Our lander team needs a bench model of a soil-sampling arm for a small moon. They will use it in the laboratory, in Earth's gravity, to develop the control and to practise on trays of dry, dusty soil.

1. Two arms a year. Aim at €15,000 each for parts and bought items.
2. The control software expects four axes: one vertical at the base, then shoulder, elbow and wrist with level axes. Rate them at 8, 23, 18 and 3 N·m. A quarter turn may take 25 s.
3. With the tool upright, reach soil at bench level 850 mm from the vertical axis, over a sector of 240°, and place the tool within 5 mm.
4. Take at least 0.5 cm³ of soil from the top 15 mm, carry it enclosed and release it. Also pick up 3 cm³ of loose soil, with pebbles up to 8 mm, and pour it out.
5. Rate each of the tool's own motions at 50 N. Push into the soil with 50 N out to 500 mm, and with 30 N at full reach. Carry 0.1 kg beyond the tool.
6. The arm must stay where it is when the current is cut.
7. At most 4 kg without the controller. Seen from the side, no link or moving joint may be wider than 60 mm, cables apart, so that a camera keeps the soil in view.
8. The bench has four M4 threads on a 62 mm square. The controller gives 24 V, 4 A in all and 1 A to each motor, and 5 V, 0.3 A for encoders and sensors.
9. Soil must stay out of the gears. A failed joint motor must come out with hand tools.
10. We are an instrument workshop with machine tools, sheet-metal work and printers. We can buy castings, mouldings, forgings, gear cutting, heat treatment and coatings.

---

**What loads the shoulder**

1. **Own weight.** I estimate the upper arm, forearm and tool at 0.94, 0.77 and 0.67 kg. Stretched level, with 0.1 kg at the tool's end, they ask 9.81 × (0.94×0.26 + 0.77×0.83 + 0.67×0.985 + 0.1×1.11) = 16 N·m of the shoulder.

2. **Pushing into soil.** The push lifts the arm, so the arm's weight helps. At 600 mm, 50 N gives 30 N·m less about 9. At 980 mm, 35 N gives 34 N·m less about 15. That leaves 21 and 19 N·m, within the 23 rated. At full reach 50 N would ask 49 less 15, or 34 N·m, so the controller limits the push by the pose: 50 N out to 600 mm, falling to 35 N at full reach. The elbow is loaded most with the forearm level, where 50 N would ask 17.5 N·m, nearly all of its 18.

**A narrow joint that holds without current**

3. **A worm in every joint.** A strain-wave gear for 23 N·m is about 60 mm across before it has a housing. It also runs back without current, so it would need a brake. A single-start worm locks: its lead angle is 4.4°, and even a friction of 0.08 gives 5°.

4. **The motor lies in the tube.** Set across the joint, an 85 mm motor would stick out sideways. Along the link it fits a 29 mm bore, and the tube then passes 20 mm beside the joint's axis. The elbow's housing, the widest that moves, measures 19.5 + 20 + 15 = 54.5 mm.

5. **Links side by side.** A fork would need a second bearing seat and seal at each joint. Here the next link's slit hub slides onto a keyed 16 mm shaft end, and one screw clamps it. The links fold to 10° and open to straight.

6. **The numbers of the drive.**
   - The wheel has 28 teeth of module 1. At 23 N·m the worm's thrust is 23 / 0.014 = 1.64 kN. The needle thrust bearings hold 9.5 kN.
   - With a tooth friction of 0.13 the worm needs 2.4 N·m, and bearings about 0.45. The 370:1 gear motor is rated at 3.4 N·m.
   - The current is 0.85 × 2.85 / 3.4 = 0.71 A.
   - 25 rpm through 28:1 gives 5.4°/s; I rate the joints at 5.

7. **One inner set for four joints.** The wrist could use a smaller drive. That would save mass but add a second family of worms, wheels and motors. The cost aim decides for one set.

**The wheel is the weakest piece**

8. **Size.** Each millimetre on the wheel's radius adds two to the joint's width, and metal to all four joints. I stop at 31 mm across.

9. **Material and form.** The wheel's throat wraps the worm, so that two teeth bear along lines. I estimate 310 MPa at the tooth root at 23 N·m, and 375 at a brief peak of 28. Phosphor bronze would not bear that. Drawn aluminium bronze yields at about 400, so little is in hand. A ground pilot centres the wheel, and a hexagon drives it.

10. **Bearings and sensing.** A 6902 and a 6804 carry each output shaft, preloaded by a threaded ring that also holds the lip seal. A magnet in the shaft's front end gives the absolute angle, which the motor's encoder loses without current.

**Links that carry motors, not cables**

11. **Tubes.** 6061 tube, 32 mm across with a 1.5 mm wall, sees 23,000 / 1,047 = 22 MPa. Under the stretched arm's weight the two tubes sag about 4 mm. That repeats, so the controller can correct it.

12. **Harness outside.** The 22 mm motors leave 3.5 mm in the bore, and the harness is 8 mm thick. A slip ring isn't needed for 280° of turn. A free loop of 250 mm serves the base axis and one of 160 mm the shoulder, with a clip on the turret between them. A bracket keeps the loops out of the gap beside the arm. Each joint's leads end in a coupler.

**One wrist, two ways of sampling**

13. **Corer and scoop at opposite ends.** The wrist turns through 265° and so brings either one down. Side by side, each would get in the other's way at the soil.

14. **Claws instead of an open tube.** Dry soil runs out of an open tube. Two hinged claws slide out by 20 mm. Over the last 5 mm, ramps on them run against a bush in the mouth, which shuts them. One motor thus both pushes and closes. A fixed piston is the sample's lid, and strips it out as the claws return.

15. **Scoop.** A second lead screw pulls a flap shut on the scoop. With the flap shut, its lever gives 50 × 8.1 / 40 = 10 N at the flap's edge. The end wall slopes, so that the soil pours out.

**Making two a year**

- Housings, hubs, turret and tool body: milled from 7075. Patterns for castings wouldn't pay, and the bearing seats need machining anyway.
- Necks, sensor covers and motor plates: turned from 7075, then drilled or milled.
- Tubes: sawn and drilled. One jig drills both ends, so that the joint axes come out parallel.
- Worms: turned from 16MnCr5, case-hardened, ground and polished.
- Wheels: turned, with each tooth gap milled on a dividing head. Eight wheels a year don't pay for a special hob.
- Shafts: stainless 303, with ground seats.
- Worm covers, the tool's back cover and the cable bracket: laser-cut 5052.
- Corer and claws: stainless 316. The bush that shuts the claws, the worms' bushes and the lead screws' nuts: phosphor bronze.
- Bought: gear motors, bearings, seals, shims, magnets, keys, pins, screws, connectors, cables and two current cut-outs.

**Assembly and service**

1. Bond magnet and wheel to each shaft; add shim and bearings.
2. Press in the worm's bush and lay in the far thrust bearing. Insert the shaft and set the ring nut.
3. Screw the worm in past the wheel. Add the near thrust bearing and a spacer faced to the measured stack.
4. Fit the motor on its plate, screw the neck over it, and fit the angle sensor.
5. Plug in the motors, and bond and pin the tubes to their necks.
6. Screw down the base, then clamp on turret, upper arm, forearm and tool.
7. Plug in the harness, measure off its loops, and zero the sensors.
8. Run in the joints. Let the shoulder and the elbow each lift a load of 28 N·m briefly, and set their cut-outs to the current measured as it rises; at rest the worm holds it without current.

To change a motor, cut the nearest cable ties and undo the neck's four screws. The motor comes out on its plate, and the bonded tube stays whole. With a new motor in the shoulder or elbow, set its cut-out again as in step 8.

**Check against the brief**

- Volume: met by general machining, without moulds or patterns.
- Cost: not costed; parts and bought items must be priced against the €15,000 before release. The shared inner set, bought gear motors and plain stock serve it.
- Joint ratings: met by calculation for motors and bearings, though I estimate a static safety of only 1.4 for the shoulder's front bearing at the peak, and about 1.2 for the base's if both joints peak at once. To be tested for the wheel's teeth, at 28 N·m on the bench; their fatigue at the rated 310 MPa has yet to be worked out.
- Quarter turn: met, 18 s at 5°/s.
- Reach: met, about 980 mm with the tool upright.
- Sector: met, 280° while the upper arm stands between level and upright. Beyond that its casing dips past the base, and the controller allows only 110°.
- Placing within 5 mm: to be tested. Backlash at the base axis alone gives 0.1 / 14 × 985 = 7 mm, or ±3.5 mm, at full reach. That leaves 1.5 mm for the other joints and the sensors, whose errors I still have to add up.
- Core: the shut claws have room for 0.6 cm³ by calculation, nearly all from the top 15 mm; the claws' points go 18 mm deep. How much of that room dry soil fills is to be tested. It must be emptied before the tool is turned over.
- Loose soil: met for room, about 3.9 cm³, in a pocket 18 mm wide and 12.5 mm deep. How full it digs and how cleanly it pours are to be tested.
- Tool motions and push: met by calculation, 50 N each, 50 N out to 600 mm and 35 N at full reach.
- Payload: met, within the 16 N·m above.
- Holding without current: shown by calculation only, with only about half a degree in hand at a friction of 0.08; the motor's gearbox adds to that. Each joint must be tested after running in, at its rated load and shaken; if one creeps, its motor needs a brake.
- Mass: met, 3.3 kg by estimate.
- Width: missed where two links pass each other. Each moving link alone is at most 54.5 mm wide, but with the arm straight the two tubes lie on opposite sides of the elbow, which then measures 2 × 35 = 70 mm. With the upper arm upright, the shoulder and its cable bracket measure about 65 mm. Leaning 30° toward the soil, they measure about 40 + 30 = 70 mm, because the casing's lower corner swings out to √(19² + 35²) = 40 mm from the axis. Before release the forearm's hub must carry its tube in line with the elbow's axis, for 35 + 19.5 = 54.5 mm; at the shoulder the bracket must end 25 mm from the axis, and the casing's lower corner with its cover 35 mm from it, for 35 + 25 = 60 mm. The fold to 10° and the cable loops then have to be checked again.
- Bench and supply: met for the bench and the 24 V. The plate has four 4.5 mm holes on 62 mm. Four motors at 0.85 A and two at 0.15 A take 3.7 A. Not shown for the 5 V: the currents of six encoders and four sensor boards must be summed from their data sheets, against 0.3 A.
- Dust: seals, covers and grommets close the joints; to be tested.
- Motor change: met, with hand tools.

A trade-off I accept: much work at full stretch wears the shoulder's wheel. A hazard that stays open: if the current limit fails, a stall would bend its teeth. The arm could then drop on a hand, so the shoulder's and elbow's motors must each get a current cut-out that works without the control software. Both belong in a small box, not yet in the model, between the controller and the harness's plug; each cuts its motor off from the controller and shorts the winding, so that the motor still helps to hold the arm, and stays so until it is reset by hand. It is set by the torque measured on that joint after running in, at 28 N·m: the 0.71 A that gives 23 N·m at a friction of 0.13 gives about 30 at 0.08, and there the teeth yield. Whether it trips soon enough in a stall at full speed is to be tested before release, with the software's limit off. If not, it is set lower, even if that costs some of the peak torque. The model doesn't have the changes named here for release yet: it still has the forearm's tube beside the elbow and the shoulder's bracket and casing corner that miss the width. The cable loops need checking at every limit of travel.

design.py (build123d, millimetres) builds the pieces and their assembly, and ends with product, the parts list, where each made piece names the folder of its shop programs. Its other words: bodies: what moves as one, the first standing still; joins: how the copies of a body hold; joints: a tree, each at 0 in the pose drawn; stops: copies that meet at the end of a range; loops: pins that close a linkage; couples: gears, screws, belts and cables; followers: pushed along until they touch; cables: drawn only; order: each copy with the way it comes from, and how far; show: about six seconds of the product at work; stands: false if it is held, hung or bolted down; mounted: what a wall, door or bench holds; along: threaded on before the wire is fixed; digs: goes into the ground; yearly: how many are made in a year; spec: the ratings, loads, sizes and flows of such a product; drives: what moves each axis; tools: tool points with their payload. Part 1 of 4:

FILE: design.py
"""Breadboard of the Phobos-Soil sampling arm: four worm-driven joints, two tubes, and a tool with a corer and a scoop."""

import functools
import math

from build123d import *


# ---------------------------------------------------------------- links and pose
UPPER_ARM, FOREARM = 530, 455  # from axis to axis
UPPER_RISE, FOREARM_FALL, TOOL_LEAN = 60.5, 57, 2  # degrees from level, from level, from upright
GAP = 0.5  # between a housing and the link that it turns
LEAD_IN = 0.3
PILOT_PLAY, RUNNING_PLAY, PRESS = 0.02, 0.04, 0.03  # on diameters
PITCH = {1.6: 0.35, 2: 0.4, 2.5: 0.45, 3: 0.5, 4: 0.7}
CLEAR = {1.6: 1.8, 2: 2.4, 2.5: 2.9, 3: 3.4, 4: 4.5}
COUNTERBORE = {2: 4.2, 2.5: 4.8, 3: 6, 4: 7.5}
COUNTERSINK = {2: 4.5, 2.5: 5.6, 3: 6.7, 4: 9}
DRILL_POINT = 140

# ---------------------------------------------------------------- worm gear
CENTRES = 20  # from the joint's axis to the worm and its tube
MODULE, TEETH, SHIFT, PRESSURE = 1, 28, -0.5, 25  # the largest wheel that the round heads hold
BACKLASH = 0.1  # centre distance, the run-out of wheel and worm, and the step between two shims take 0.08 of it at most
FLANK_SLOPE, WORM_LEAD = math.tan(math.radians(PRESSURE)), math.pi * MODULE
WHEEL_PITCH_R = MODULE * TEETH / 2
WHEEL_R, WHEEL_W = WHEEL_PITCH_R + 1.5 * MODULE, 10
WORM_PITCH_R = CENTRES - WHEEL_PITCH_R - SHIFT * MODULE
WORM_R, WORM_ROOT_R = WORM_PITCH_R + MODULE, WORM_PITCH_R - 1.25 * MODULE
THROAT_R, FLANK_FOOT_R, GAP_FLOOR_R = WORM_PITCH_R - MODULE, WORM_R - 0.25 * MODULE, WORM_R + 0.25 * MODULE  # of the wheel, about the worm's axis
WORM_GROOVE = WORM_LEAD / 2 - 2.5 * MODULE * FLANK_SLOPE  # width at the root
WORM_THREAD_L, WORM_RELIEF_D, WORM_SHOULDER, WORM_NOSE, WORM_TAIL, WORM_BORE = 15, 10.4, 10.7, 20, -18.3, 6.2
HEX_AF, HEX_CORNER_D, HEX_FILLET, HEX_PLAY = 16, 18.2, 0.6, 0.08  # retaining compound fills the play
WHEEL_PILOT_D, WHEEL_PILOT_L = 19, 3  # centres the wheel; the hexagon only drives it

# ---------------------------------------------------------------- bearings and seal (bore, outside, width)
FRONT_BEARING, REAR_BEARING, WORM_BEARING, SEAL = (15, 28, 7), (20, 32, 7), (9, 17, 4.3), (20, 25, 3)
SHIM = (15, 21, 0.5)  # DIN 988, chosen to the measured front bearing, so that the wheel's throat lies within 0.05 of the worm's plane
JOURNAL_PRESS, SEAL_PRESS = 0.005, 0.2  # the output shafts' journals are k5; the seal's rubber jacket gives
FRONT_SEAT = -12.5  # outer face of the front bearing, from the worm's plane
WHEEL_FLOOR = FRONT_SEAT + FRONT_BEARING[2]
WORM_SEAT = WORM_SHOULDER + WORM_BEARING[2]  # outer face of each of the worm's thrust bearings
THRUST_PLATE_T = 2  # the thick race that lies on the worm's shoulder
WORM_ROOM_D, WORM_BUSH_D, WORM_BUSH_L, WORM_BUSH_STOP_D = 17.5, 12, 3.5, 10  # the far bush lies in the casing's end wall, which takes the thrust
RING_THREAD, RING_PITCH, RING_W, RING_THREAD_L, RING_NOSE_D = 33, 1, 5, 3.4, 31.6
RING_HOLE_D, RING_HOLE_R, RING_HOLE_DEPTH = 1.6, 14.3, 2.5
STUB_D, LONG_STUB, SHORT_STUB, SHAFT_COLLAR_D, SHAFT_BORE_D = 16, 14, 12, 22.5, 8

# ---------------------------------------------------------------- hubs: each is slit, keyed and clamped on its shaft's stub
KEY_W, KEY_L, KEY_SINK, KEY_PRESS = 5, 10, 3, 0.02  # DIN 6885 A; the shaft's keyway is P9
KEYWAY_R, KEYWAY_CORNER = 12, 1.6  # the hub's keyway is milled, and deeper than its standard by its round corners
SLIT, CLAMP_AT = 1, 12  # the screw lies so far from the shaft's axis
JOINT_CLAMP, WRIST_CLAMP, CLAMP_SCREW_L = (4, 6.5), (3, 10), 16  # thread, and its head's seat from the slit
AZIMUTH_KEY, WRIST_SLIT = 45, 30  # degrees from the back of the turret, and from the tool's x

# ---------------------------------------------------------------- housings: z is the joint's axis, the tube leaves along x
HEAD_R, ELBOW_R = 18, 19.5
BLOCK = 30  # the square of the worm's casing and of the neck's flange
END_FACE, NECK_FACE, MOUNT_FACE, FRONT_FACE = -19, 22, -17, -20  # the sensor's cover or carrier lies on the mount face
LONG_BACK, SHORT_BACK = 26, 19  # back face: shoulder and wrist; azimuth and elbow
CROTCH_R, CASING_FLANGE, WAIST_R, WAIST_BLEND = 3.2, 5, 14, 2
ELBOW_CHAMFER, ELBOW_CHAMFER_END = 11, 14
CHEEK_T, CHEEK_KEY, CHEEK_KEY_D, CHEEK_KEY_H = 2.5, (-12, -18), 5, 1.5
AZIMUTH_SIDES, AZIMUTH_CHAMFER = (-19, 38), 3
AZIMUTH_SCREWS = [(14.5, -14.5), (-14.5, -14.5), (8, 33), (-8, 33)]
WHEEL_ROOM_D, SENSOR_ROOM_D, SENSOR_FLOOR = 31.8, 21, -16
WIRE_NOTCH_W, WIRE_BUSH_D, WIRE_BUSH_L, WIRE_BUSH_END = 3.2, 3.5, 4, 18  # the sensor's lead is laid in a notch under its cover
COVER_D, COVER_SCREW_R, COVER_SCREWS, COVER_FIRST, COVER_SINK = 35, 13, 6, 30, 2
WORM_COVER, WORM_COVER_T, WORM_COVER_R, WORM_COVER_SCREWS = 29, 2, 2, 22
CARRIER_D, CARRIER_T, CARRIER_ROOM_D, CHEEK_SCREW = 33, 2, 33.8, 3  # the sensor's carrier of azimuth and elbow
CARRIER_FACE = ELBOW_FRONT = MOUNT_FACE - CARRIER_T
BOARD_D, BOARD_T, BOARD_SCREW_R = 20.6, 1, 7.4
MAGNET_D, MAGNET_H, GLUE_PLAY = 6, 2.5, 0.05

# ---------------------------------------------------------------- necks and tubes
TUBE_D, TUBE_WALL = 32, 1.5
TUBE_BORE = TUBE_D - 2 * TUBE_WALL
NECK_D, NECK_FLANGE_T, NECK_FLANGE_R, NECK_SCREWS = 28, 3, 2.5, 25
LONG_NECK, SHORT_NECK = 32, 20  # from the flange's seat to the tube's end
NECK_LIP_D, NECK_LIP_L, NECK_CONE_L = 30.5, 1, 4  # the screws' heads pass the lip, and a 3 mm driver passes the tube
NECK_PILOT_D, NECK_PILOT_L, NECK_RECESS, NECK_BORE = 25, 1.5, 4, 23  # the motor's plate reaches so far into housing and neck
KEY_PIN_D, KEY_PIN_L, KEY_PIN_DEPTH, KEY_PIN_Z, KEY_SLOT = 2, 6, 4, 1.1, (2.1, 2.3)  # takes the motor's torque
CENTRING_BORE = 21
DOWEL_D, DOWEL_L, DOWEL_SINK, DOWEL_HOLE, DOWEL_AT = 2, 6, 3.5, 2.05, (12.8, 8.2)  # clocks the neck on its housing
SPIGOT_D, SPIGOT_L, TUBE_SCREW_AT = TUBE_BORE - 0.2, 25, 9
TUBE_PIN_D, TUBE_PIN_L, TUBE_PIN_AT = 2, 4, 18  # clocks the tube on its neck
UPPER_TUBE_L = UPPER_ARM - 2 * NECK_FACE - LONG_NECK - SHORT_NECK
FOREARM_TUBE_L = FOREARM - 2 * NECK_FACE - LONG_NECK - SHORT_NECK
SLEEVE_L, SLEEVE_EDGE = 66, 1
CLIP_AT, CLIP_FLAT, CLIP_FLAT_L = 38, 15.2, 12  # a flat on each side of the sleeve carries a P-clip
CLIP_T, CLIP_W, CLIP_GAP, CLIP_BEND, CLIP_LEG, CLIP_HOLE = 1.2, 10, 0.2, 1, 8, 4.4  # the leg runs from the side of the cable to the screw
CLIP_SCREW_L, CLIP_LEGS_T = 6, 2 * CLIP_T + CLIP_GAP
HARNESS_CLIP_D = 10  # it squeezes the harness, the azimuth's branch and the tool's cable together
GROMMET_HOLE, GROMMET_BORE, GROMMET_D, GROMMET_LIP, GROMMET_AT = 10, 7, 14, 2, 130  # a motor's plug passes the hole; from the joint's axis
GROMMET_SKIN, GROMMET_PIERCED = 0.8, 2.5  # its skin is pierced smaller than the lead
TIE_W, TIE_T, TIE_HEAD = 2.5, 1, (3.6, 5, 4.7)
UPPER_TIES, ELBOW_TIE, FOREARM_TIES = [73, 313, 326], 486, [46, 68, 140, 196, 264]  # from the link's first axis
UPPER_TIE_TURNS = [18, 20, 20]  # toward the back of the tube
SHOULDER_TIE, SHOULDER_TIE_TURN = 56, 29  # this holds the sensor's lead alone, and leaves the harness's loop free
WRIST_TIES = [387, 399]  # these hold the tool's cable alone

# ---------------------------------------------------------------- gear motors
MOTOR_D, MOTOR_GEAR_L, MOTOR_CAN_L, MOTOR_ENCODER_L = 22, 43, 34, 8
MOTOR_L = MOTOR_GEAR_L + MOTOR_CAN_L + MOTOR_ENCODER_L
SOCKET, PLUG, PLUG_KEY, PLUG_FLOOR = (10, 4.2, 3), (8.8, 2.6, 4), (1.5, 0.8), 0.5
MOTOR_BOSS_D, MOTOR_BOSS_H, MOTOR_SCREW_R, MOTOR_THREAD_L, MOTOR_SINK = 12, 2, 9, 4, 2.2
MOTOR_SHAFT_D, MOTOR_FLAT, MOTOR_SHAFT_L, MOTOR_FLAT_L, MOTOR_SHAFT_PLAY = 6, 2.5, 18, 12.3, 0.04
SOCKET_L = 12.5  # length of the D hole in the worm
SPINDLE_MOTOR_D, SPINDLE_MOTOR_L, SPINDLE_BOSS_D, SPINDLE_BOSS_H, SPINDLE_SCREW_R = 16, 44, 8, 1, 6.25
SPINDLE_D, CORER_SPINDLE_L, FLAP_SPINDLE_L, SPINDLE_SOCKET_AT = 4, 35, 22, 2

# ---------------------------------------------------------------- base and turret
PLATE, PLATE_T, PLATE_BOLTS, PLATE_R = 80, 4, 62, 1
TABLE_SCREW_L = 10
TABLE = TABLE_SCREW_L - PLATE_T  # the bench's top, above the tips of its screws
AZIMUTH_Z, SHOULDER_Z = TABLE + PLATE_T - MOUNT_FACE, TABLE + 62
TURRET_DEPTH, TURRET_FOOT = 30, AZIMUTH_Z + SHORT_BACK + GAP - SHOULDER_Z
TURRET_FLANK, TURRET_SLIT_END = [(-25, 9), (-25, -17)], -15
TURRET_CLIP_X, TURRET_CLIP_Z, TURRET_CLIP_RISE = -19, 4, 25  # a P-clip on the turret's back holds the harness, which rises through it
TURRET_CLIP_SINK = 1.5  # its seat is sunk, so that the tool's box passes it with the elbow folded
BRACKET_T, BRACKET_BORE_R, BRACKET_EDGE_R, BRACKET_TIP_R = 3, 18.6, 2, 7
BRACKET_OUTLINE = [(-14, -19), (-23, -19), (-26, -8), (-30, 35), (-21, 45), (-1, 20), (-1, 0)]
BRACKET_SCREWS = [(-19, -14), (-22, 5)]
LUG_HEEL, LUG_POCKET_D = 14, 25  # the forearm's lug

# ---------------------------------------------------------------- tool: origin on the wrist's axis, z toward the scoop
FRAME_W, FRAME_D, FRAME_FOOT, FRAME_TOP = 40, 32, -19, 82
FRAME_WALL, FRAME_BACK, FRAME_POCKET_R, FRAME_BORE_D, FRAME_BORE_TOP = 2.5, 1.5, 4.5, 24, 28
FRAME_FLOOR, FRAME_BOSS, SHELF, SHELF_T = 23, (-8.5, 41), 54, 3
BOOT_D, BOOT_L, BOOT_Z, BOOT_NECK_D, BOOT_LIP, BOOT_SQUEEZE = 7, 10, 30, 5, 1.5, 0.3
HATCH_W, HATCH_Z, HATCH_FLOOR, HATCH_R = 28, (-7, 30), 4, 4.2  # the plugs' room behind the motors
BACK_COVER_T, BACK_COVER_LAP, BACK_SCREWS = 1, 3, [(x, z) for x in (-17, 17) for z in (-4, 18)]
FLANGE_T, FLANGE_HUB_L, FLANGE_R, FLANGE_SCREWS = 4, 9, 2, (33, 26)
FLANGE_PILOT_D, FLANGE_PILOT_L = 20, 1.5
BOX_FOOT, BOX_TOP, BOX_COVER_T = 20, 87, 4.5
BOX_COVER_SKIN = 1.5
BOX_SCREWS = [(-11, 84.5), (11, 84.5), (-11, 36)]
HEAD_PLUG_L, HEAD_PLAY, HEAD_SCREW_Z = 9, 0.1, 77.5
PIVOT, TAIL = (-10, 101.5), (0, 93)  # the flap's pins (x, z)
LUG_W, LUG_R, LUG_OUTLINE = 11.8, 4, [(-19, BOX_TOP), (-6, BOX_TOP), (-6, 105.5), (-15, 105.5), (-19, 91)]
FLAP_W, FLAP_FORK, FLAP_FORK_TOP, FLAP_KNEE_R = 20, 12, 109.5, 3.5
FLAP_OUTLINE = [(-16, 100), (0.5, 88), (5, 93), (2.5, 100), (0.5, 114), (-4.8, 141), (-5.3, 141), (-6, 133), (-2.5, 114), (-10.5, 108.5)]
FLAP_PIN_D, FLAP_PIN_HEAD, FLAP_PIN_RECESS, FLAP_PIN_THREAD_L, FLAP_PIN_SLOT = 3, (5, 1.5), 5.2, 4.5, (1, 0.7)
ROD_X, ROD_T, ROD_R, ROD_FOOT, ROD_TOP, ROD_SLOT, ROD_THREAD_L = (-5.5, 7.5), 7, 2, 62, 96.7, (-2.4, 3.6), 16
ROD_RANGE = [-1.8, 7]
SCOOP_X, SCOOP_W, SCOOP_TOP, SCOOP_SLOPE = (3, 18), 24, 141.5, 3
SCOOP_GROOVE_W, SCOOP_GROOVE = 10, (7, 137)  # across its end: where it starts and its floor (x, z)
SCOOP_ROOM_W, SCOOP_ROOM, SCOOP_BACK, SCOOP_ROOM_R = 18, (113, 138), 15.5, 2.2  # the flap shuts on its rim
SCOOP_FLOOR_END = 123  # from here the end wall falls to the lip at 50 degrees, so that the soil pours out
SCOOP_RECESS, SCOOP_RECESS_W, SCOOP_SCREWS = (9, 108), 20.6, [(13.5, 7), (13.5, -7)]  # room for the rod (x, z)
BARREL_D, BARREL_MOUTH, WINDOW_W, WINDOW_Z, WINDOW_R = 28, -129, 7.5, (-91, -72), 1.6
BARREL_SPIGOT_D, BARREL_SPIGOT_L, BARREL_BORES, BULKHEAD, BULKHEAD_T = 26, 10, (20, 24), -50, 3
BARREL_SCREW_Z = FRAME_FOOT + BARREL_SPIGOT_L / 2

# ---------------------------------------------------------------- corer: two hinged claws, which the nose bush shuts at the end of the stroke
CORER_D, CORER_BORE, CORER_FOOT, CORER_TOP, CORER_STROKE = 16, 14, -104, -59, 20
EAR_D, EAR_W, EAR_BLEND, FORK_PLAY, FORK_TOP = BARREL_BORES[1] - 0.1, 10, 3.2, 0.1, -98.7
WIPER_BORE, WIPER_W, WIPER_SQUEEZE, WIPER_LIP, WIPER_COLLAR_D = 19, 3, 0.3, 1.5, 21  # a felt ring between the claws and their drive
HINGE, HINGE_PIN_D = (9.3, -101.5), 2  # (x, z)
CLAW_D, CLAW_TIP, CLAW_TOP, CLAW_TURN, CLAW_GAP = 15.6, -128.5, -107, 16.5, 0.1  # shut, the claws have turned so far and stand so far apart
RIB_W, EYE_R, RAMP_FOOT, RAMP = 4, 1.9, -112.6, 20
BUSH_D, BUSH_PITCH, BUSH_L, BUSH_THREAD_L, BUSH_BORE, BUSH_LAND, BUSH_HOLE_R = 25, 1, 3.5, 6.5, CLAW_D + 0.1, 1.5, 10.5
CROSS_PIN_D, CROSS_PIN_HOLE, CROSS_PIN_Z, CORER_SLOT_W = 3, 2.98, -90, 3.1  # a solid dowel, pressed into reamed holes
NUT_D, NUT_FLANGE_D, NUT_FLANGE, NUT_L = 10, 12, 3, 9
PISTON_D, PISTON_TOP, PISTON_PLAY = CORER_BORE - 0.1, -86, 0.1  # the play is between its nose and each shut claw
PISTON_SHOULDER, PISTON_NOSE_D = -116, 13  # below the shoulder the claws have room to swing in

# ---------------------------------------------------------------- harness
HARNESS_D, STRAND_D, TOOL_CABLE_D, BRANCH_D, LEAD_D = 8, 4, 3.5, 3, 1.5
SERVICE_LOOP, BRANCH_BEND = 50, 9  # inside each tube, so that its motor can be drawn out and unplugged
UPPER_HARNESS_ANGLE, FOREARM_HARNESS_ANGLE, WRIST_HARNESS_ANGLE = 160, 135, 185  # round the tube, from the joint's axis by way of the back
TOOL_CABLE_ANGLE = 16.5  # beside the harness
MARKER_WALL, HARNESS_MARKER, CABLE_MARKER = 0.8, (9, 13), (4, 16)  # bore and length
BENCH_BUNDLE_D = 10  # under the tie that holds the harness's two strands together
TOOL_PLUG = (14, 60)
HARNESS_PLUG = (22, 45)
COUPLER, COUPLER_AT, COUPLER_ANGLE = (7, 26), 155, 112  # between the harness and each joint's own leads


# ================================================================ sections and holes
def section(profile):
    """The corners (radius, z) of a turned profile; a third number breaks that corner."""
    points = []
    for k, (r, z, *edge) in enumerate(profile):
        for other in (profile[k - 1], profile[(k + 1) % len(profile)]) if edge else ():
            share = edge[0] / math.dist((r, z), other[:2])
            points.append((r + (other[0] - r) * share, z + (other[1] - z) * share))
        if not edge:
            points.append((r, z))
    return points


def turned(profile):
    """The half section that is revolved about z."""
    with BuildSketch(Plane.XZ) as half:
        with BuildLine():
            Polyline(*section(profile), close=True)
        make_face()
    return half.sketch


def cutter(profile):
    with BuildPart() as room:
        revolve(turned(profile), Axis.Z)
    return room.part


def point_of(d):
    return d / 2 / math.tan(math.radians(DRILL_POINT / 2))


def tap_depths(d, engaged):
    """How deep the thread and the drilled hole go for a screw that enters so far."""
    run = math.ceil(15 * PITCH[d] + 0.1) / 10
    return engaged + run, engaged + 2 * run


def drilled(d, depth):
    return cutter([(0, 0), (d / 2, 0), (d / 2, -depth), (0, -depth - point_of(d))])


def tapped(d, engaged):
    core, (thread, depth) = d - PITCH[d], tap_depths(d, engaged)
    return cutter([(0, 0), (d / 2, 0), (d / 2, -thread), (core / 2, -thread), (core / 2, -depth), (0, -depth - point_of(core))])


def countersunk(d, depth):
    r, rim = CLEAR[d] / 2, COUNTERSINK[d] / 2
    return cutter([(0, 0), (rim, 0), (r, r - rim), (r, -depth), (0, -depth)])


def seat(d, depth):
    """A flat-bottomed bore with its lead-in."""
    return cutter([(0, 0), (d / 2 + LEAD_IN, 0), (d / 2, -LEAD_IN), (d / 2, -depth), (0, -depth)])


def spigot(d, length):
    return cutter([(0, 0), (d / 2, 0), (d / 2, length, LEAD_IN), (0, length)])


def pin_hole(d, depth):
    return cutter([(0, 0), (d / 2, 0), (d / 2, -depth), (d / 2 - 0.05, -depth), (d / 2 - 0.05, -depth - 0.6), (0, -depth - 0.6 - point_of(d))])


def facing(origin, normal, x_dir=None):
    return Plane(origin=origin, x_dir=x_dir, z_dir=normal).location


def polar(r, angle):
    return r * math.cos(math.radians(angle)), r * math.sin(math.radians(angle))


def tangent(point, r, way):
    """Where a line from the point touches the circle about the origin."""
    return polar(r, math.degrees(math.atan2(point[1], point[0]) + way * math.acos(r / math.hypot(*point))))


def square(pitch, other=None):
    return [(x * pitch / 2, y * (other or pitch) / 2) for x, y in ((1, 1), (-1, 1), (-1, -1), (1, -1))]


COVER_HOLES = [polar(COVER_SCREW_R, COVER_FIRST + k * 360 / COVER_SCREWS) for k in range(COVER_SCREWS)]
CARRIER_HOLES = COVER_HOLES[::2]
BOARD_HOLES = [(0, BOARD_SCREW_R), (0, -BOARD_SCREW_R)]
MOTOR_HOLES = [polar(MOTOR_SCREW_R, 45 + 90 * k) for k in range(4)]
SPINDLE_HOLES = [(SPINDLE_SCREW_R, 0), (-SPINDLE_SCREW_R, 0)]
INNER_SIDE, OUTER_SIDE = CENTRES - BLOCK / 2, CENTRES + BLOCK / 2
UP = (Align.CENTER, Align.CENTER, Align.MIN)
DOWN = (Align.CENTER, Align.CENTER, Align.MAX)


# ================================================================ housings
def rear_seat(back):
    """The inner face of the rear bearing."""
    return back - RING_W - REAR_BEARING[2]


def gear_room(back):
    # rooms of the sensor, the front bearing, the wheel, the rear bearing and the ring nut
    rear = REAR_BEARING[1] / 2
    return [(0, MOUNT_FACE), (SENSOR_ROOM_D / 2, MOUNT_FACE), (SENSOR_ROOM_D / 2, FRONT_SEAT),
            (FRONT_BEARING[1] / 2, FRONT_SEAT), (FRONT_BEARING[1] / 2, WHEEL_FLOOR, LEAD_IN),
            (WHEEL_ROOM_D / 2, WHEEL_FLOOR), (WHEEL_ROOM_D / 2, rear_seat(back) - GAP), (rear, rear_seat(back) - GAP), (rear, back - RING_W),
            (RING_THREAD / 2, back - RING_W), (RING_THREAD / 2, back - LEAD_IN), (RING_THREAD / 2 + LEAD_IN, back), (0, back)]


def neck_on(place, side, screw_side=(0, 0, 1)):
    return place * facing((NECK_FACE, side * CENTRES, 0), (1, 0, 0), screw_side)


AZIMUTH_SCREW_SIDE = (0, -1, 0)


def neck_seat(side, screw_side=(0, 0, 1)):
    """Recess, four tapped holes and the dowel's hole for a neck's flange."""
    with Locations(neck_on(Pos(), side, screw_side)):
        add(seat(NECK_PILOT_D, NECK_PILOT_L), mode=Mode.SUBTRACT)
        with Locations(*square(NECK_SCREWS)):
            add(tapped(2.5, 5), mode=Mode.SUBTRACT)
        with Locations(DOWEL_AT):
            add(pin_hole(DOWEL_D, DOWEL_SINK), mode=Mode.SUBTRACT)


def worm_bore(side):
    # ends in the shoulder of the far thrust bearing and the seat of the far bush
    with Locations(facing((NECK_FACE - NECK_PILOT_L, side * CENTRES, 0), (1, 0, 0))):
        add(seat(WORM_ROOM_D, NECK_FACE - NECK_PILOT_L + WORM_SEAT), mode=Mode.SUBTRACT)
    with Locations(facing((-WORM_SEAT, side * CENTRES, 0), (1, 0, 0))):
        add(seat(WORM_BUSH_D, WORM_BUSH_L), mode=Mode.SUBTRACT)


def worm_cover_seat():
    with Locations(facing((END_FACE, CENTRES, 0), (-1, 0, 0))):
        Cylinder(WORM_BUSH_STOP_D / 2, WORM_BUSH_L, align=DOWN, mode=Mode.SUBTRACT)  # for greasing the worm and driving out its bush
        with Locations(*square(WORM_COVER_SCREWS)):
            add(tapped(2, 3), mode=Mode.SUBTRACT)


def sensor_seat(holes, lead_way):
    with Locations(facing((0, 0, MOUNT_FACE), (0, 0, -1), (1, 0, 0))):
        add(seat(SENSOR_ROOM_D, 1), mode=Mode.SUBTRACT)
        with Locations(*[(x, -y) for x, y in holes]):
            add(tapped(2, 3), mode=Mode.SUBTRACT)
            add(drilled(2 - PITCH[2], FRONT_SEAT - MOUNT_FACE), mode=Mode.SUBTRACT)
    with Locations((lead_way * NECK_FACE / 2, 0, MOUNT_FACE + WIRE_BUSH_D)):  # for the sensor's lead
        Box(NECK_FACE, WIRE_NOTCH_W, 2 * WIRE_BUSH_D, align=DOWN, mode=Mode.SUBTRACT)


def head_outline(r, corners, side):
    """A round head that runs into the square casing of a worm or tube, with a cutter's radius in the crotch."""
    y = INNER_SIDE - CROTCH_R
    x = math.sqrt((r + CROTCH_R) ** 2 - y * y)
    end = min(x, NECK_FACE)
    crotch = [(end, side * y * end / x), (end, side * INNER_SIDE)] + [(NECK_FACE, side * INNER_SIDE)] * (end < NECK_FACE)
    with BuildSketch() as outline:
        Circle(r)
        with BuildLine():
            Polyline((0, 0), *crotch, (NECK_FACE, side * OUTER_SIDE), *corners, close=True)
        make_face()
        with Locations((x, side * y)):
            Circle(CROTCH_R, mode=Mode.SUBTRACT)
    return outline.sketch


def joint_outline():
    return head_outline(HEAD_R, [(END_FACE, OUTER_SIDE), (END_FACE, INNER_SIDE), tangent((END_FACE, INNER_SIDE), HEAD_R, 1)], 1)


def elbow_outline():
    return head_outline(ELBOW_R, [(-ELBOW_R, -OUTER_SIDE), (-ELBOW_R, 0)], -1)


def lug_outline():
    return head_outline(ELBOW_R, [(LUG_HEEL, -OUTER_SIDE), tangent((LUG_HEEL, -OUTER_SIDE), ELBOW_R, -1)], -1)


def azimuth_outline():
    with BuildSketch() as outline:
        with Locations((END_FACE, AZIMUTH_SIDES[0])):
            Rectangle(NECK_FACE - END_FACE, AZIMUTH_SIDES[1] - AZIMUTH_SIDES[0], align=Align.MIN)
        chamfer(outline.vertices().group_by(Axis.X)[0], AZIMUTH_CHAMFER)
    return outline.sketch


WAIST_X, WAIST_Y, WAIST_Z = (END_FACE + CASING_FLANGE, NECK_FACE - CASING_FLANGE), OUTER_SIDE - WAIST_R, BLOCK / 2 - WAIST_R


def make_joint_housing():
    """Shoulder and wrist."""
    with BuildPart() as housing:
        extrude(joint_outline(), BLOCK / 2, dir=(0, 0, 1), both=True)
        with Locations((0, 0, MOUNT_FACE)):
            Cylinder(HEAD_R, LONG_BACK - MOUNT_FACE, align=UP)
        for way in (1, -1):  # the casing is rounded between its two flanges
            with BuildSketch(Plane.XY.offset(way * WAIST_Z)):
                with Locations((sum(WAIST_X) / 2, OUTER_SIDE + BLOCK / 4)):
                    RectangleRounded(WAIST_X[1] - WAIST_X[0], BLOCK / 2, WAIST_BLEND)
            revolve(axis=Axis((0, WAIST_Y, way * WAIST_Z), (way, 0, 0)), revolution_arc=90, mode=Mode.SUBTRACT)
        revolve(turned(gear_room(LONG_BACK)), Axis.Z, mode=Mode.SUBTRACT)
        worm_bore(1)
        neck_seat(1)
        worm_cover_seat()
        sensor_seat(COVER_HOLES, -1)
    return housing.part


def make_elbow_housing():
    with BuildPart() as housing:
        extrude(elbow_outline().moved(Pos(0, 0, ELBOW_FRONT)), BLOCK / 2 - ELBOW_FRONT, dir=(0, 0, 1))
        Cylinder(ELBOW_R, SHORT_BACK, rotation=(0, 0, -90), align=UP)
        with BuildSketch(Plane.YZ.offset(-ELBOW_R)):  # the casing's two long chamfers
            for z, way in ((ELBOW_FRONT, 1), (BLOCK / 2, -1)):
                Polygon(*[(-OUTER_SIDE, z), (ELBOW_CHAMFER - OUTER_SIDE, z), (-OUTER_SIDE, z + way * ELBOW_CHAMFER)][::way], align=None)
        extrude(amount=ELBOW_R + ELBOW_CHAMFER_END, mode=Mode.SUBTRACT)
        revolve(turned(gear_room(SHORT_BACK)), Axis.Z, mode=Mode.SUBTRACT)
        worm_bore(-1)
        neck_seat(-1)
        with Locations(facing((0, 0, ELBOW_FRONT), (0, 0, -1))):  # for the sensor's carrier
            add(seat(CARRIER_ROOM_D, CARRIER_T), mode=Mode.SUBTRACT)
        with Locations((*CHEEK_KEY, ELBOW_FRONT)):
            Cylinder(CHEEK_KEY_D / 2, CHEEK_KEY_H + GAP, align=UP, mode=Mode.SUBTRACT)
        sensor_seat(CARRIER_HOLES, 1)
    return housing.part


def cheek_outline():
    with BuildSketch() as outline:
        add(elbow_outline())
        with Locations((ELBOW_CHAMFER_END, ELBOW_CHAMFER - OUTER_SIDE)):
            RectangleRounded(2 * BLOCK, BLOCK, CROTCH_R, align=Align.MAX, mode=Mode.SUBTRACT)
    return outline.sketch


def make_elbow_cheek():
    """Covers the sensor's carrier, and is screwed to its middle; a peg keeps it from turning."""
    with BuildPart() as cheek:
        extrude(cheek_outline(), CHEEK_T, dir=(0, 0, -1))
        with Locations(CHEEK_KEY):
            add(spigot(CHEEK_KEY_D - HEAD_PLAY, CHEEK_KEY_H))
        with Locations(facing((0, 0, -CHEEK_T), (0, 0, -1))):
            add(countersunk(CHEEK_SCREW, CHEEK_T), mode=Mode.SUBTRACT)
    return cheek.part


def make_azimuth_housing():
    with BuildPart() as housing:
        extrude(azimuth_outline().moved(Pos(0, 0, MOUNT_FACE)), BLOCK / 2 - MOUNT_FACE)
        Cylinder(HEAD_R, SHORT_BACK, align=UP)
        with Locations(facing((0, 0, MOUNT_FACE), (0, 0, -1), (-1, 0, 0))):
            with Locations(*[(-x, y) for x, y in AZIMUTH_SCREWS]):
                add(tapped(4, 6), mode=Mode.SUBTRACT)
        revolve(turned(gear_room(SHORT_BACK)), Axis.Z, mode=Mode.SUBTRACT)
        worm_bore(1)
        neck_seat(1, AZIMUTH_SCREW_SIDE)
        worm_cover_seat()
        sensor_seat(CARRIER_HOLES, 1)
    return housing.part


SENSOR_SPIGOT = [(0, SENSOR_FLOOR), ((SENSOR_ROOM_D - PILOT_PLAY) / 2, SENSOR_FLOOR, LEAD_IN), ((SENSOR_ROOM_D - PILOT_PLAY) / 2, MOUNT_FACE)]
COVER_PROFILE = [*SENSOR_SPIGOT, (COVER_D / 2, MOUNT_FACE), (COVER_D / 2, FRONT_FACE, 0.5), (0, FRONT_FACE)]
CARRIER_R = (CARRIER_D - RUNNING_PLAY) / 2
CARRIER_PROFILE = [*SENSOR_SPIGOT, (CARRIER_R, MOUNT_FACE), (CARRIER_R, CARRIER_FACE, LEAD_IN), (0, CARRIER_FACE)]


def make_sensor_cover():
    with BuildPart() as cover:
        revolve(turned(COVER_PROFILE), Axis.Z)
        with Locations(*[(x, y, SENSOR_FLOOR) for x, y in BOARD_HOLES]):
            add(tapped(1.6, 2), mode=Mode.SUBTRACT)
        with Locations(facing((0, 0, FRONT_FACE), (0, 0, -1), (1, 0, 0))), Locations(*COVER_HOLES):
            CounterBoreHole(CLEAR[2] / 2, COUNTERBORE[2] / 2, COVER_SINK)
    return cover.part


def make_sensor_carrier():
    # brings the board out to the front, with the shaft left in place; its rim centres the azimuth on the base plate
    with BuildPart() as carrier:
        revolve(turned(CARRIER_PROFILE), Axis.Z)
        Hole(CHEEK_SCREW / 2)
        with Locations(*BOARD_HOLES):
            Hole(1.6 / 2)
        with Locations(*[facing((x, y, CARRIER_FACE), (0, 0, -1)) for x, y in CARRIER_HOLES]):
            add(countersunk(2, CARRIER_T), mode=Mode.SUBTRACT)
    return carrier.part


def worm_cover_outline():
    with BuildSketch() as outline:
        RectangleRounded(WORM_COVER, WORM_COVER, WORM_COVER_R)
    return outline.sketch


def make_worm_cover():
    """Keeps dust out and grease in; it carries no load."""
    with BuildPart() as cover:
        extrude(worm_cover_outline(), WORM_COVER_T)
        with Locations(*square(WORM_COVER_SCREWS)):
            Hole(CLEAR[2] / 2)
    return cover.part


# ================================================================ inside the joints
WORM_JOURNAL_D = WORM_BEARING[0] - RUNNING_PLAY


def worm_profile():
    """Each journal carries a thrust bearing, and runs in a bronze bush beyond it."""
    journal, relief, half = WORM_JOURNAL_D / 2, WORM_RELIEF_D / 2, WORM_THREAD_L / 2
    return [(0, WORM_NOSE), (journal, WORM_NOSE, LEAD_IN), (journal, WORM_SHOULDER), (relief, WORM_SHOULDER), (relief, half), (WORM_R, half, 1),
            (WORM_R, -half, 1), (relief, -half), (relief, -WORM_SHOULDER), (journal, -WORM_SHOULDER), (journal, WORM_TAIL, LEAD_IN), (0, WORM_TAIL)]


def d_section(play):
    with BuildSketch() as shape:
        Circle((MOTOR_SHAFT_D + play) / 2)
        with Locations((MOTOR_FLAT + play / 2, 0)):
            Rectangle(MOTOR_SHAFT_D, MOTOR_SHAFT_D, align=(Align.MIN, Align.CENTER), mode=Mode.SUBTRACT)
    return shape.sketch


def make_worm():
    """Its thread is polished after hardening."""
    deep = WORM_R + 0.2 - WORM_ROOT_R
    mouth = WORM_GROOVE / 2 + deep * FLANK_SLOPE
    with BuildPart() as turn:
        with BuildLine():
            Helix(WORM_LEAD, WORM_LEAD, WORM_PITCH_R)
        with BuildSketch(Plane.XZ):
            Polygon((WORM_ROOT_R, -WORM_GROOVE / 2), (WORM_ROOT_R + deep, -mouth), (WORM_ROOT_R + deep, mouth), (WORM_ROOT_R, WORM_GROOVE / 2), align=None)
        sweep(is_frenet=True)
    with BuildPart() as worm:
        revolve(turned(worm_profile()), Axis.Z)
        for k in range(-4, 4):
            add(turn.part.moved(Pos(0, 0, k * WORM_LEAD)), mode=Mode.SUBTRACT)
        with Locations(facing((0, 0, WORM_TAIL), (0, 0, -1))):  # the broach runs out through this bore
            add(drilled(WORM_BORE, WORM_NOSE - SOCKET_L - WORM_TAIL), mode=Mode.SUBTRACT)
        extrude(d_section(MOTOR_SHAFT_PLAY).moved(Pos(0, 0, WORM_NOSE)), -SOCKET_L, mode=Mode.SUBTRACT)
    return worm.part


def flank_point(x, z, way):
    """The worm's axis lies along y at x = CENTRES. The point of its thread at x and z meets the wheel when its normal runs through the pitch line."""
    depth, screw = CENTRES - x, WORM_LEAD / 2 / math.pi
    r = math.hypot(depth, z)
    y = way * (WORM_LEAD / 4 + BACKLASH / 2 - (r - WORM_PITCH_R) * FLANK_SLOPE) + screw * math.atan2(z, depth)
    meets = (WHEEL_PITCH_R - x) / (way * FLANK_SLOPE * depth / r + screw * z / r ** 2)
    return Vector(*polar(math.hypot(x, meets), math.degrees(math.atan2(meets, x) - (meets - y) / WHEEL_PITCH_R)), z)


def gap_edges(z):
    """One flank, the round root and the other flank of the tooth gap on +x, in the plane z."""
    foot, floor = [CENTRES - math.sqrt(r * r - z * z) for r in (FLANK_FOOT_R, GAP_FLOOR_R)]
    left, right = [[flank_point(foot + (WHEEL_R - foot) * k / 4, z, way) for k in range(5)] for way in (1, -1)]
    with BuildLine() as line:
        add(Edge.make_spline(left[::-1], parameters=range(5)))
        ThreePointArc(left[0], (floor, WORM_LEAD / 2 / math.pi * math.asin(z / GAP_FLOOR_R), z), right[0])
        add(Edge.make_spline(right, parameters=range(5)))
    return line.line.edges()


def tooth_gap():
    sections = []
    for k in range(-4, 5):
        with BuildLine() as outline:
            add(gap_edges(k * (WHEEL_W / 2 + 0.1) / 4))
            ends = outline.vertices().sort_by(Axis.Y)
            Polyline(ends[0], ends[0] + Vector(MODULE, 0), ends[-1] + Vector(MODULE, 0), ends[-1])
        sections.append(Face(outline.wire()))
    with BuildPart() as gap:
        loft(sections)
    return gap.part


def wheel_bore():
    with BuildSketch() as hexagon:
        RegularPolygon(HEX_AF / 2, 6, major_radius=False)
        fillet(hexagon.vertices(), HEX_FILLET)
    return hexagon.sketch


def make_worm_wheel():
    """Aluminium bronze, which runs in on the hard worm, in grease with molybdenum disulphide. Its throat wraps the worm, and two teeth bear along lines."""
    gap = tooth_gap()
    with BuildPart() as wheel:
        Cylinder(WHEEL_R, WHEEL_W, rotation=(0, 0, 180 / TEETH))
        Torus(CENTRES, THROAT_R, rotation=(0, 0, 180 / TEETH), mode=Mode.SUBTRACT)
        with PolarLocations(0, TEETH):
            add(gap, mode=Mode.SUBTRACT)
        extrude(wheel_bore(), WHEEL_W, both=True, mode=Mode.SUBTRACT)
        with Locations((0, 0, WHEEL_W / 2)):
            add(seat(WHEEL_PILOT_D, WHEEL_PILOT_L), mode=Mode.SUBTRACT)
    return wheel.part


HEX_FRONT, HEX_BACK, SHAFT_PILOT_D = GAP - WHEEL_W / 2, WHEEL_W / 2 - WHEEL_PILOT_L + LEAD_IN, WHEEL_PILOT_D - PILOT_PLAY


def shaft_profile(back, stub_l):
    journal, front, stub, shoulder = (REAR_BEARING[0] + JOURNAL_PRESS) / 2, (FRONT_BEARING[0] + JOURNAL_PRESS) / 2, (STUB_D - PILOT_PLAY) / 2, back + GAP
    return [(0, FRONT_SEAT), (front, FRONT_SEAT, LEAD_IN), (front, HEX_FRONT), (HEX_CORNER_D / 2, HEX_FRONT, 1), (HEX_CORNER_D / 2, HEX_BACK),
            (SHAFT_PILOT_D / 2, HEX_BACK + LEAD_IN), (SHAFT_PILOT_D / 2, WHEEL_W / 2), (SHAFT_COLLAR_D / 2, WHEEL_W / 2),
            (SHAFT_COLLAR_D / 2, rear_seat(back)), (journal, rear_seat(back)), (journal, shoulder, LEAD_IN),
            (stub, shoulder), (stub, shoulder + stub_l, 0.5), (0, shoulder + stub_l)]


def wheel_seat():
    with BuildSketch() as hexagon:
        RegularPolygon((HEX_AF - HEX_PLAY) / 2, 6, major_radius=False)
    return hexagon.sketch


def key_seat(back, stub_l):
    """The floor of the stub's keyway."""
    return facing((STUB_D / 2 - KEY_SINK, 0, back + GAP + stub_l / 2), (1, 0, 0), (0, 0, 1))


def key_outline(grip=0.0):
    with BuildSketch() as outline:
        SlotOverall(KEY_L, KEY_W - grip)
    return outline.sketch


def shaft(back, stub_l):
    end = back + GAP + stub_l
    with BuildPart() as part:
        revolve(turned(shaft_profile(back, stub_l)), Axis.Z)
        with BuildSketch(Plane.XY.offset(HEX_FRONT)):
            Circle(SHAFT_COLLAR_D / 2)
            add(wheel_seat(), mode=Mode.SUBTRACT)
        extrude(amount=HEX_BACK - HEX_FRONT, mode=Mode.SUBTRACT)
        with Locations((0, 0, FRONT_SEAT)):
            Hole((MAGNET_D + GLUE_PLAY) / 2, MAGNET_H)
        with Locations((0, 0, end)):
            add(drilled(SHAFT_BORE_D, end), mode=Mode.SUBTRACT)
        extrude(key_outline(KEY_PRESS).moved(key_seat(back, stub_l)), KEY_W, mode=Mode.SUBTRACT)
    return part.part


def make_long_shaft():
    return shaft(LONG_BACK, LONG_STUB)


def make_short_shaft():
    return shaft(SHORT_BACK, SHORT_STUB)


RING_OUTSIDE = [(RING_THREAD / 2, 0, LEAD_IN), (RING_THREAD / 2, 0.7 - RING_THREAD_L), (RING_NOSE_D / 2, -RING_THREAD_L), (RING_NOSE_D / 2, -RING_W)]
RING_INSIDE = [(14.5, -RING_W), (14.5, GAP - RING_W), (10.5, GAP - RING_W), (10.5, -SEAL[2]), (SEAL[1] / 2, -SEAL[2]), (SEAL[1] / 2, 0, LEAD_IN)]
RING_HOLES = [polar(RING_HOLE_R, 90 * k) for k in range(4)]


def make_ring_nut():
    with BuildPart() as ring:
        revolve(turned(RING_OUTSIDE + RING_INSIDE), Axis.Z)
        with Locations(*RING_HOLES):  # for a pin spanner
            add(drilled(RING_HOLE_D, RING_HOLE_DEPTH), mode=Mode.SUBTRACT)
    return ring.part


def bush_profile(d, length):
    bore = WORM_BEARING[0] / 2
    return [(bore, 0), (d / 2, 0, LEAD_IN), (d / 2, length, LEAD_IN), (bore, length)]


SPACER_D, SPACER_L = WORM_ROOM_D - PILOT_PLAY, NECK_FACE - NECK_PILOT_L - WORM_SEAT


def make_worm_spacer():
    """The worm's near bush. It is faced to the measured stack, so that the motor's plate and the neck preload both thrust bearings."""
    with BuildPart() as spacer:
        revolve(turned(bush_profile(SPACER_D, SPACER_L)), Axis.Z)
    return spacer.part


def make_worm_bush():
    with BuildPart() as bush:
        revolve(turned(bush_profile(WORM_BUSH_D + PRESS, WORM_BUSH_L)), Axis.Z)
    return bush.part


def make_sensor_board():
    with BuildPart() as board:
        Cylinder(BOARD_D / 2, BOARD_T, align=UP)
        with Locations(*BOARD_HOLES):
            Hole(CLEAR[1.6] / 2)
    return board.part


# ================================================================ necks and tubes
NECK_SWING = (NECK_SCREWS * math.sqrt(2) + 2 * NECK_FLANGE_R) / 2  # radius over the flange's corners


def neck_outside(length):
    return [(NECK_SWING + 0.5, 0), (NECK_SWING + 0.5, NECK_FLANGE_T), (NECK_D / 2, NECK_FLANGE_T), (NECK_D / 2, length - NECK_LIP_L - NECK_CONE_L),
            (NECK_LIP_D / 2, length - NECK_LIP_L), (NECK_LIP_D / 2, length), (SPIGOT_D / 2, length), (SPIGOT_D / 2, length + SPIGOT_L, 0.5)]


def neck_inside(length):
    return [(NECK_BORE / 2, length + SPIGOT_L, 0.5), (NECK_BORE / 2, NECK_RECESS), (NECK_PILOT_D / 2, NECK_RECESS), (NECK_PILOT_D / 2, 0, LEAD_IN)]


def neck_flange_outline():
    with BuildSketch() as outline:
        RectangleRounded(BLOCK, BLOCK, NECK_FLANGE_R)
    return outline.sketch


def neck(length):
    with BuildPart() as part:
        revolve(turned(neck_outside(length) + neck_inside(length)), Axis.Z)
        with BuildSketch():  # the square flange
            Circle(BLOCK)
            add(neck_flange_outline(), mode=Mode.SUBTRACT)
            with Locations(*square(NECK_SCREWS)):
                Circle(CLEAR[2.5] / 2)
            with Locations(DOWEL_AT):
                Circle(DOWEL_HOLE / 2)
        extrude(amount=NECK_FLANGE_T, mode=Mode.SUBTRACT)
        Box(BLOCK / 2, *KEY_SLOT, align=(Align.MIN, Align.CENTER, Align.MIN), mode=Mode.SUBTRACT)  # for the pin of the motor's plate
        for z, d in ((TUBE_SCREW_AT, 2.5), (TUBE_PIN_AT, TUBE_PIN_D)):
            with Locations(facing((0, 0, length + z), (1, 0, 0))):
                Cylinder(d / 2, TUBE_D / 2, align=UP, mode=Mode.SUBTRACT)
    return part.part


def make_long_neck():
    return neck(LONG_NECK)


def make_short_neck():
    return neck(SHORT_NECK)


PILOT_R = (NECK_PILOT_D - PILOT_PLAY) / 2
PILOT_OUTSIDE = [(PILOT_R, -NECK_PILOT_L, LEAD_IN), (PILOT_R, NECK_RECESS, LEAD_IN)]
MOTOR_PLATE_PROFILE = [*PILOT_OUTSIDE, (MOTOR_BOSS_D / 2, NECK_RECESS, LEAD_IN), (MOTOR_BOSS_D / 2, -NECK_PILOT_L)]
CENTRING_PROFILE = [*PILOT_OUTSIDE, (CENTRING_BORE / 2, NECK_RECESS), (CENTRING_BORE / 2, -NECK_PILOT_L)]


def make_motor_plate():
    # centres the neck on its housing, and comes out of the bonded neck with its motor
    with BuildPart() as plate:
        revolve(turned(MOTOR_PLATE_PROFILE), Axis.Z)
        with Locations(facing((0, 0, -NECK_PILOT_L), (0, 0, -1), (1, 0, 0))), Locations(*MOTOR_HOLES):
            CounterBoreHole(CLEAR[2] / 2, COUNTERBORE[2] / 2, MOTOR_SINK)
        with Locations(facing((PILOT_R, 0, KEY_PIN_Z), (1, 0, 0))):
            add(drilled(KEY_PIN_D, KEY_PIN_DEPTH), mode=Mode.SUBTRACT)
    return plate.part


def make_centring_ring():
    # in place of a motor's plate, between the forearm's lug and its neck
    with BuildPart() as ring:
        revolve(turned(CENTRING_PROFILE), Axis.Z)
    return ring.part


def end_holes(length):
    # one jig drills both ends, so that the pins keep the link's two axes parallel
    return [(z, d) for at, d in ((TUBE_SCREW_AT, CLEAR[2.5]), (TUBE_PIN_AT, TUBE_PIN_D)) for z in (at, length - at)]


FOREARM_TUBE_HOLES = [*end_holes(FOREARM_TUBE_L), (GROMMET_AT - NECK_FACE - LONG_NECK, GROMMET_HOLE)]
UPPER_TUBE_HOLES = [*end_holes(UPPER_TUBE_L), FOREARM_TUBE_HOLES[-1], (UPPER_TUBE_L - GROMMET_AT + NECK_FACE + SHORT_NECK, GROMMET_HOLE)]


def tube(length, holes):
    with BuildPart() as part:
        with BuildSketch():
            Circle(TUBE_D / 2)
            Circle(TUBE_BORE / 2, mode=Mode.SUBTRACT)
        extrude(amount=length)
        for z, d in holes:
            with Locations(facing((0, 0, z), (1, 0, 0))):
                Cylinder(d / 2, TUBE_D / 2, align=UP, mode=Mode.SUBTRACT)
    return part.part


def make_upper_tube():
    return tube(UPPER_TUBE_L, UPPER_TUBE_HOLES)


def make_forearm_tube():
    return tube(FOREARM_TUBE_L, FOREARM_TUBE_HOLES)


SLEEVE_OUTSIDE = [(TUBE_D / 2, 0), (TUBE_D / 2, SLEEVE_L, SLEEVE_EDGE), (GROMMET_HOLE / 2, SLEEVE_L)]
SLEEVE_INSIDE = [(GROMMET_HOLE / 2, SLEEVE_L - TUBE_WALL), (NECK_BORE / 2, SLEEVE_L - TUBE_WALL), (NECK_BORE / 2, SPIGOT_L + GAP, 0.5),
                 (SPIGOT_D / 2 + 0.05, SPIGOT_L + GAP), (SPIGOT_D / 2 + 0.05, 0, LEAD_IN)]

CLIP_SEATS = [facing((way * CLIP_FLAT, 0, CLIP_AT), (way, 0, 0), (0, -1, 0)) for way in (-1, 1)]  # x is up


def make_motor_sleeve():
    """Beyond the neck its wall is thick, for the screws of the two clips."""
    with BuildPart() as sleeve:
        revolve(turned(SLEEVE_OUTSIDE + SLEEVE_INSIDE), Axis.Z)
        with Locations(facing((0, 0, TUBE_SCREW_AT), (1, 0, 0))):
            Cylinder(CLEAR[2.5] / 2, TUBE_D / 2, align=UP, mode=Mode.SUBTRACT)
        with Locations(*CLIP_SEATS):
            Box(TUBE_D, CLIP_FLAT_L, TUBE_WALL, align=UP, mode=Mode.SUBTRACT)
            Cylinder(4 / 2, CLIP_FLAT, align=DOWN, mode=Mode.SUBTRACT)
    return sleeve.part


# ================================================================ hubs
def keyway_outline():
    with BuildSketch() as outline:
        with Locations((KEYWAY_R / 2, 0)):
            RectangleRounded(KEYWAY_R, KEY_W, KEYWAY_CORNER)
    return outline.sketch


def hub_bore(depth):
    """For a stub whose key lies on +x."""
    with BuildPart() as room:
        add(seat(STUB_D, depth))
        extrude(keyway_outline(), -depth)
    return room.part


def clamp_hole(d, head):
    """For the screw that draws a slit shut; the slit lies in z = 0."""
    with BuildPart() as room:
        add(cutter([(0, BLOCK), (COUNTERBORE[d] / 2, BLOCK), (COUNTERBORE[d] / 2, head), (CLEAR[d] / 2, head), (CLEAR[d] / 2, 0), (0, 0)]))
        add(tapped(d, CLAMP_SCREW_L - head))
    return room.part


# The mouth of each hub's bore, with x toward the key, and its clamp screw, in the piece that has the hub
AZIMUTH_HUB = facing((0, 0, TURRET_FOOT), (0, 0, -1), (*polar(1, 90 + AZIMUTH_KEY), 0))
SHOULDER_HUB = facing((0, -TURRET_DEPTH / 2, 0), (0, -1, 0), (1, 0, 0))
ELBOW_HUB = facing((0, 0, -BLOCK / 2), (0, 0, -1), (1, 0, 0))
WRIST_HUB = Pos(0, 0, FLANGE_T + FLANGE_HUB_L) * Rot(0, 0, 180 + WRIST_SLIT)
AZIMUTH_CLAMP = facing((CLAMP_AT, 0, TURRET_FOOT + SHORT_STUB / 2), (0, 1, 0))
SHOULDER_CLAMP = facing((0, -(TURRET_DEPTH + SLIT) / 4, CLAMP_AT), (1, 0, 0))
ELBOW_CLAMP = facing((-CLAMP_AT, 0, (SHORT_STUB - BLOCK) / 2), (0, 1, 0))
TOOL_CLAMP = Rot(0, 0, WRIST_SLIT) * facing((CLAMP_AT, 0, FLANGE_T + (FLANGE_HUB_L + SLIT) / 2), (0, 1, 0))


def make_forearm_lug():
    with BuildPart() as lug:
        extrude(lug_outline(), BLOCK / 2, dir=(0, 0, 1), both=True)
        add(hub_bore(SHORT_STUB).moved(ELBOW_HUB), mode=Mode.SUBTRACT)
        with Locations((0, 0, BLOCK / 2)):
            add(seat(LUG_POCKET_D, BLOCK - SHORT_STUB), mode=Mode.SUBTRACT)
        add(clamp_hole(*JOINT_CLAMP).moved(ELBOW_CLAMP), mode=Mode.SUBTRACT)
        Box(BLOCK, SLIT, BLOCK, align=(Align.MAX, Align.CENTER, Align.CENTER), mode=Mode.SUBTRACT)
        neck_seat(-1)
    return lug.part


# ================================================================ base and turret
PLATE_HOLES = [(x - CENTRES, y) for x, y in square(PLATE_BOLTS)]
PLATE_SCREWS = [(-y, x) for x, y in AZIMUTH_SCREWS]


def plate_outline():
    with BuildSketch() as outline:
        with Locations((-CENTRES, 0)):
            RectangleRounded(PLATE, PLATE, PLATE_R)
    return outline.sketch


def make_base_plate():
    with BuildPart() as plate:
        extrude(plate_outline(), PLATE_T)
        with Locations(*PLATE_HOLES):
            Hole(CLEAR[4] / 2)
        with Locations((0, 0, PLATE_T)):
            add(seat(CARRIER_D, CARRIER_T + LEAD_IN), mode=Mode.SUBTRACT)
        with Locations(*[facing((x, y, 0), (0, 0, -1)) for x, y in PLATE_SCREWS]):
            add(countersunk(4, PLATE_T), mode=Mode.SUBTRACT)
    return plate.part


def turret_outline():
    with BuildSketch(Plane.XZ) as outline:
        with BuildLine():
            crown = ThreePointArc((HEAD_R, 0), (0, HEAD_R), tangent(TURRET_FLANK[0], HEAD_R, -1))
            Polyline(crown @ 1, *TURRET_FLANK, (-HEAD_R, TURRET_FOOT), (HEAD_R, TURRET_FOOT), crown @ 0)
        make_face()
    return outline.sketch


# The clip's seat, with x away from the cable; its recess runs out through the flank and the top
TURRET_CLIP_SEAT = facing((TURRET_CLIP_X, TURRET_DEPTH / 2 - TURRET_CLIP_SINK, TURRET_CLIP_Z), (0, 1, 0), (0, 0, -1)) * Rot(0, 0, -TURRET_CLIP_RISE)
TURRET_CLIP_RECESS = [polar(CLIP_FLAT_L + 2, 90 + TURRET_CLIP_RISE), (0, 0), polar(CLIP_FLAT_L + 2, 180)]


def make_turret():
    """Its origin is where the azimuth and shoulder axes meet."""
    with BuildPart() as turret:
        extrude(turret_outline(), TURRET_DEPTH / 2, both=True)
        add(hub_bore(SHORT_STUB + LEAD_IN).moved(AZIMUTH_HUB), mode=Mode.SUBTRACT)
        add(hub_bore(TURRET_DEPTH / 2).moved(SHOULDER_HUB), mode=Mode.SUBTRACT)
        with Locations(SHOULDER_HUB):
            Hole(STUB_D / 2)
            with Locations(*BRACKET_SCREWS):
                add(tapped(2.5, 5), mode=Mode.SUBTRACT)
        with Locations(AZIMUTH_CLAMP, SHOULDER_CLAMP):
            add(clamp_hole(*JOINT_CLAMP), mode=Mode.SUBTRACT)
        with BuildSketch(TURRET_CLIP_SEAT):
            for end in TURRET_CLIP_RECESS[::2]:
                SlotCenterPoint(Vector(end) / 2, end, CLIP_FLAT_L)
        extrude(amount=TURRET_CLIP_SINK, mode=Mode.SUBTRACT)
        with Locations(TURRET_CLIP_SEAT):
            add(tapped(4, CLIP_SCREW_L - CLIP_LEGS_T), mode=Mode.SUBTRACT)
        with Locations((TURRET_SLIT_END, 0, 0)):  # the front and back jaws grip the azimuth's stub
            Box(2 * HEAD_R, SLIT, 2 * BLOCK, align=(Align.MIN, Align.CENTER, Align.CENTER), mode=Mode.SUBTRACT)
        Box(SLIT, TURRET_DEPTH, BLOCK, align=UP, mode=Mode.SUBTRACT)  # the crown grips the shoulder's
    return turret.part


def bracket_outline():
    with BuildSketch() as outline:
        with BuildLine():
            Polyline(*BRACKET_OUTLINE, close=True)
        make_face()
        fillet(outline.vertices().filter_by(lambda v: v.Y < 0 and (v.X < -HEAD_R or v.Y < -HEAD_R)), BRACKET_EDGE_R)
        fillet(outline.vertices().sort_by(Axis.Y)[-2:], BRACKET_TIP_R)
        Circle(BRACKET_BORE_R, mode=Mode.SUBTRACT)
    return outline.sketch


def make_harness_bracket():
    """A fence that keeps the harness's loop out of the gap between turret and upper arm. Its top is round, so that the loop slides off it."""
    with BuildPart() as bracket:
        extrude(bracket_outline(), BRACKET_T, dir=(0, 0, 1))
        with Locations(*BRACKET_SCREWS):
            Hole(CLEAR[2.5] / 2)
    return bracket.part


# ================================================================ tool
FRAME_FRONT, FRAME_INSIDE = -FRAME_D / 2, FRAME_W / 2 - FRAME_WALL
FRONT_PLANE = Plane.XZ.offset(FRAME_D / 2)  # the frame's front; it looks toward the wrist


def flange_outline():
    with BuildSketch() as outline:
        RectangleRounded(FRAME_W, -2 * FRAME_FOOT, FLANGE_R)
    return outline.sketch
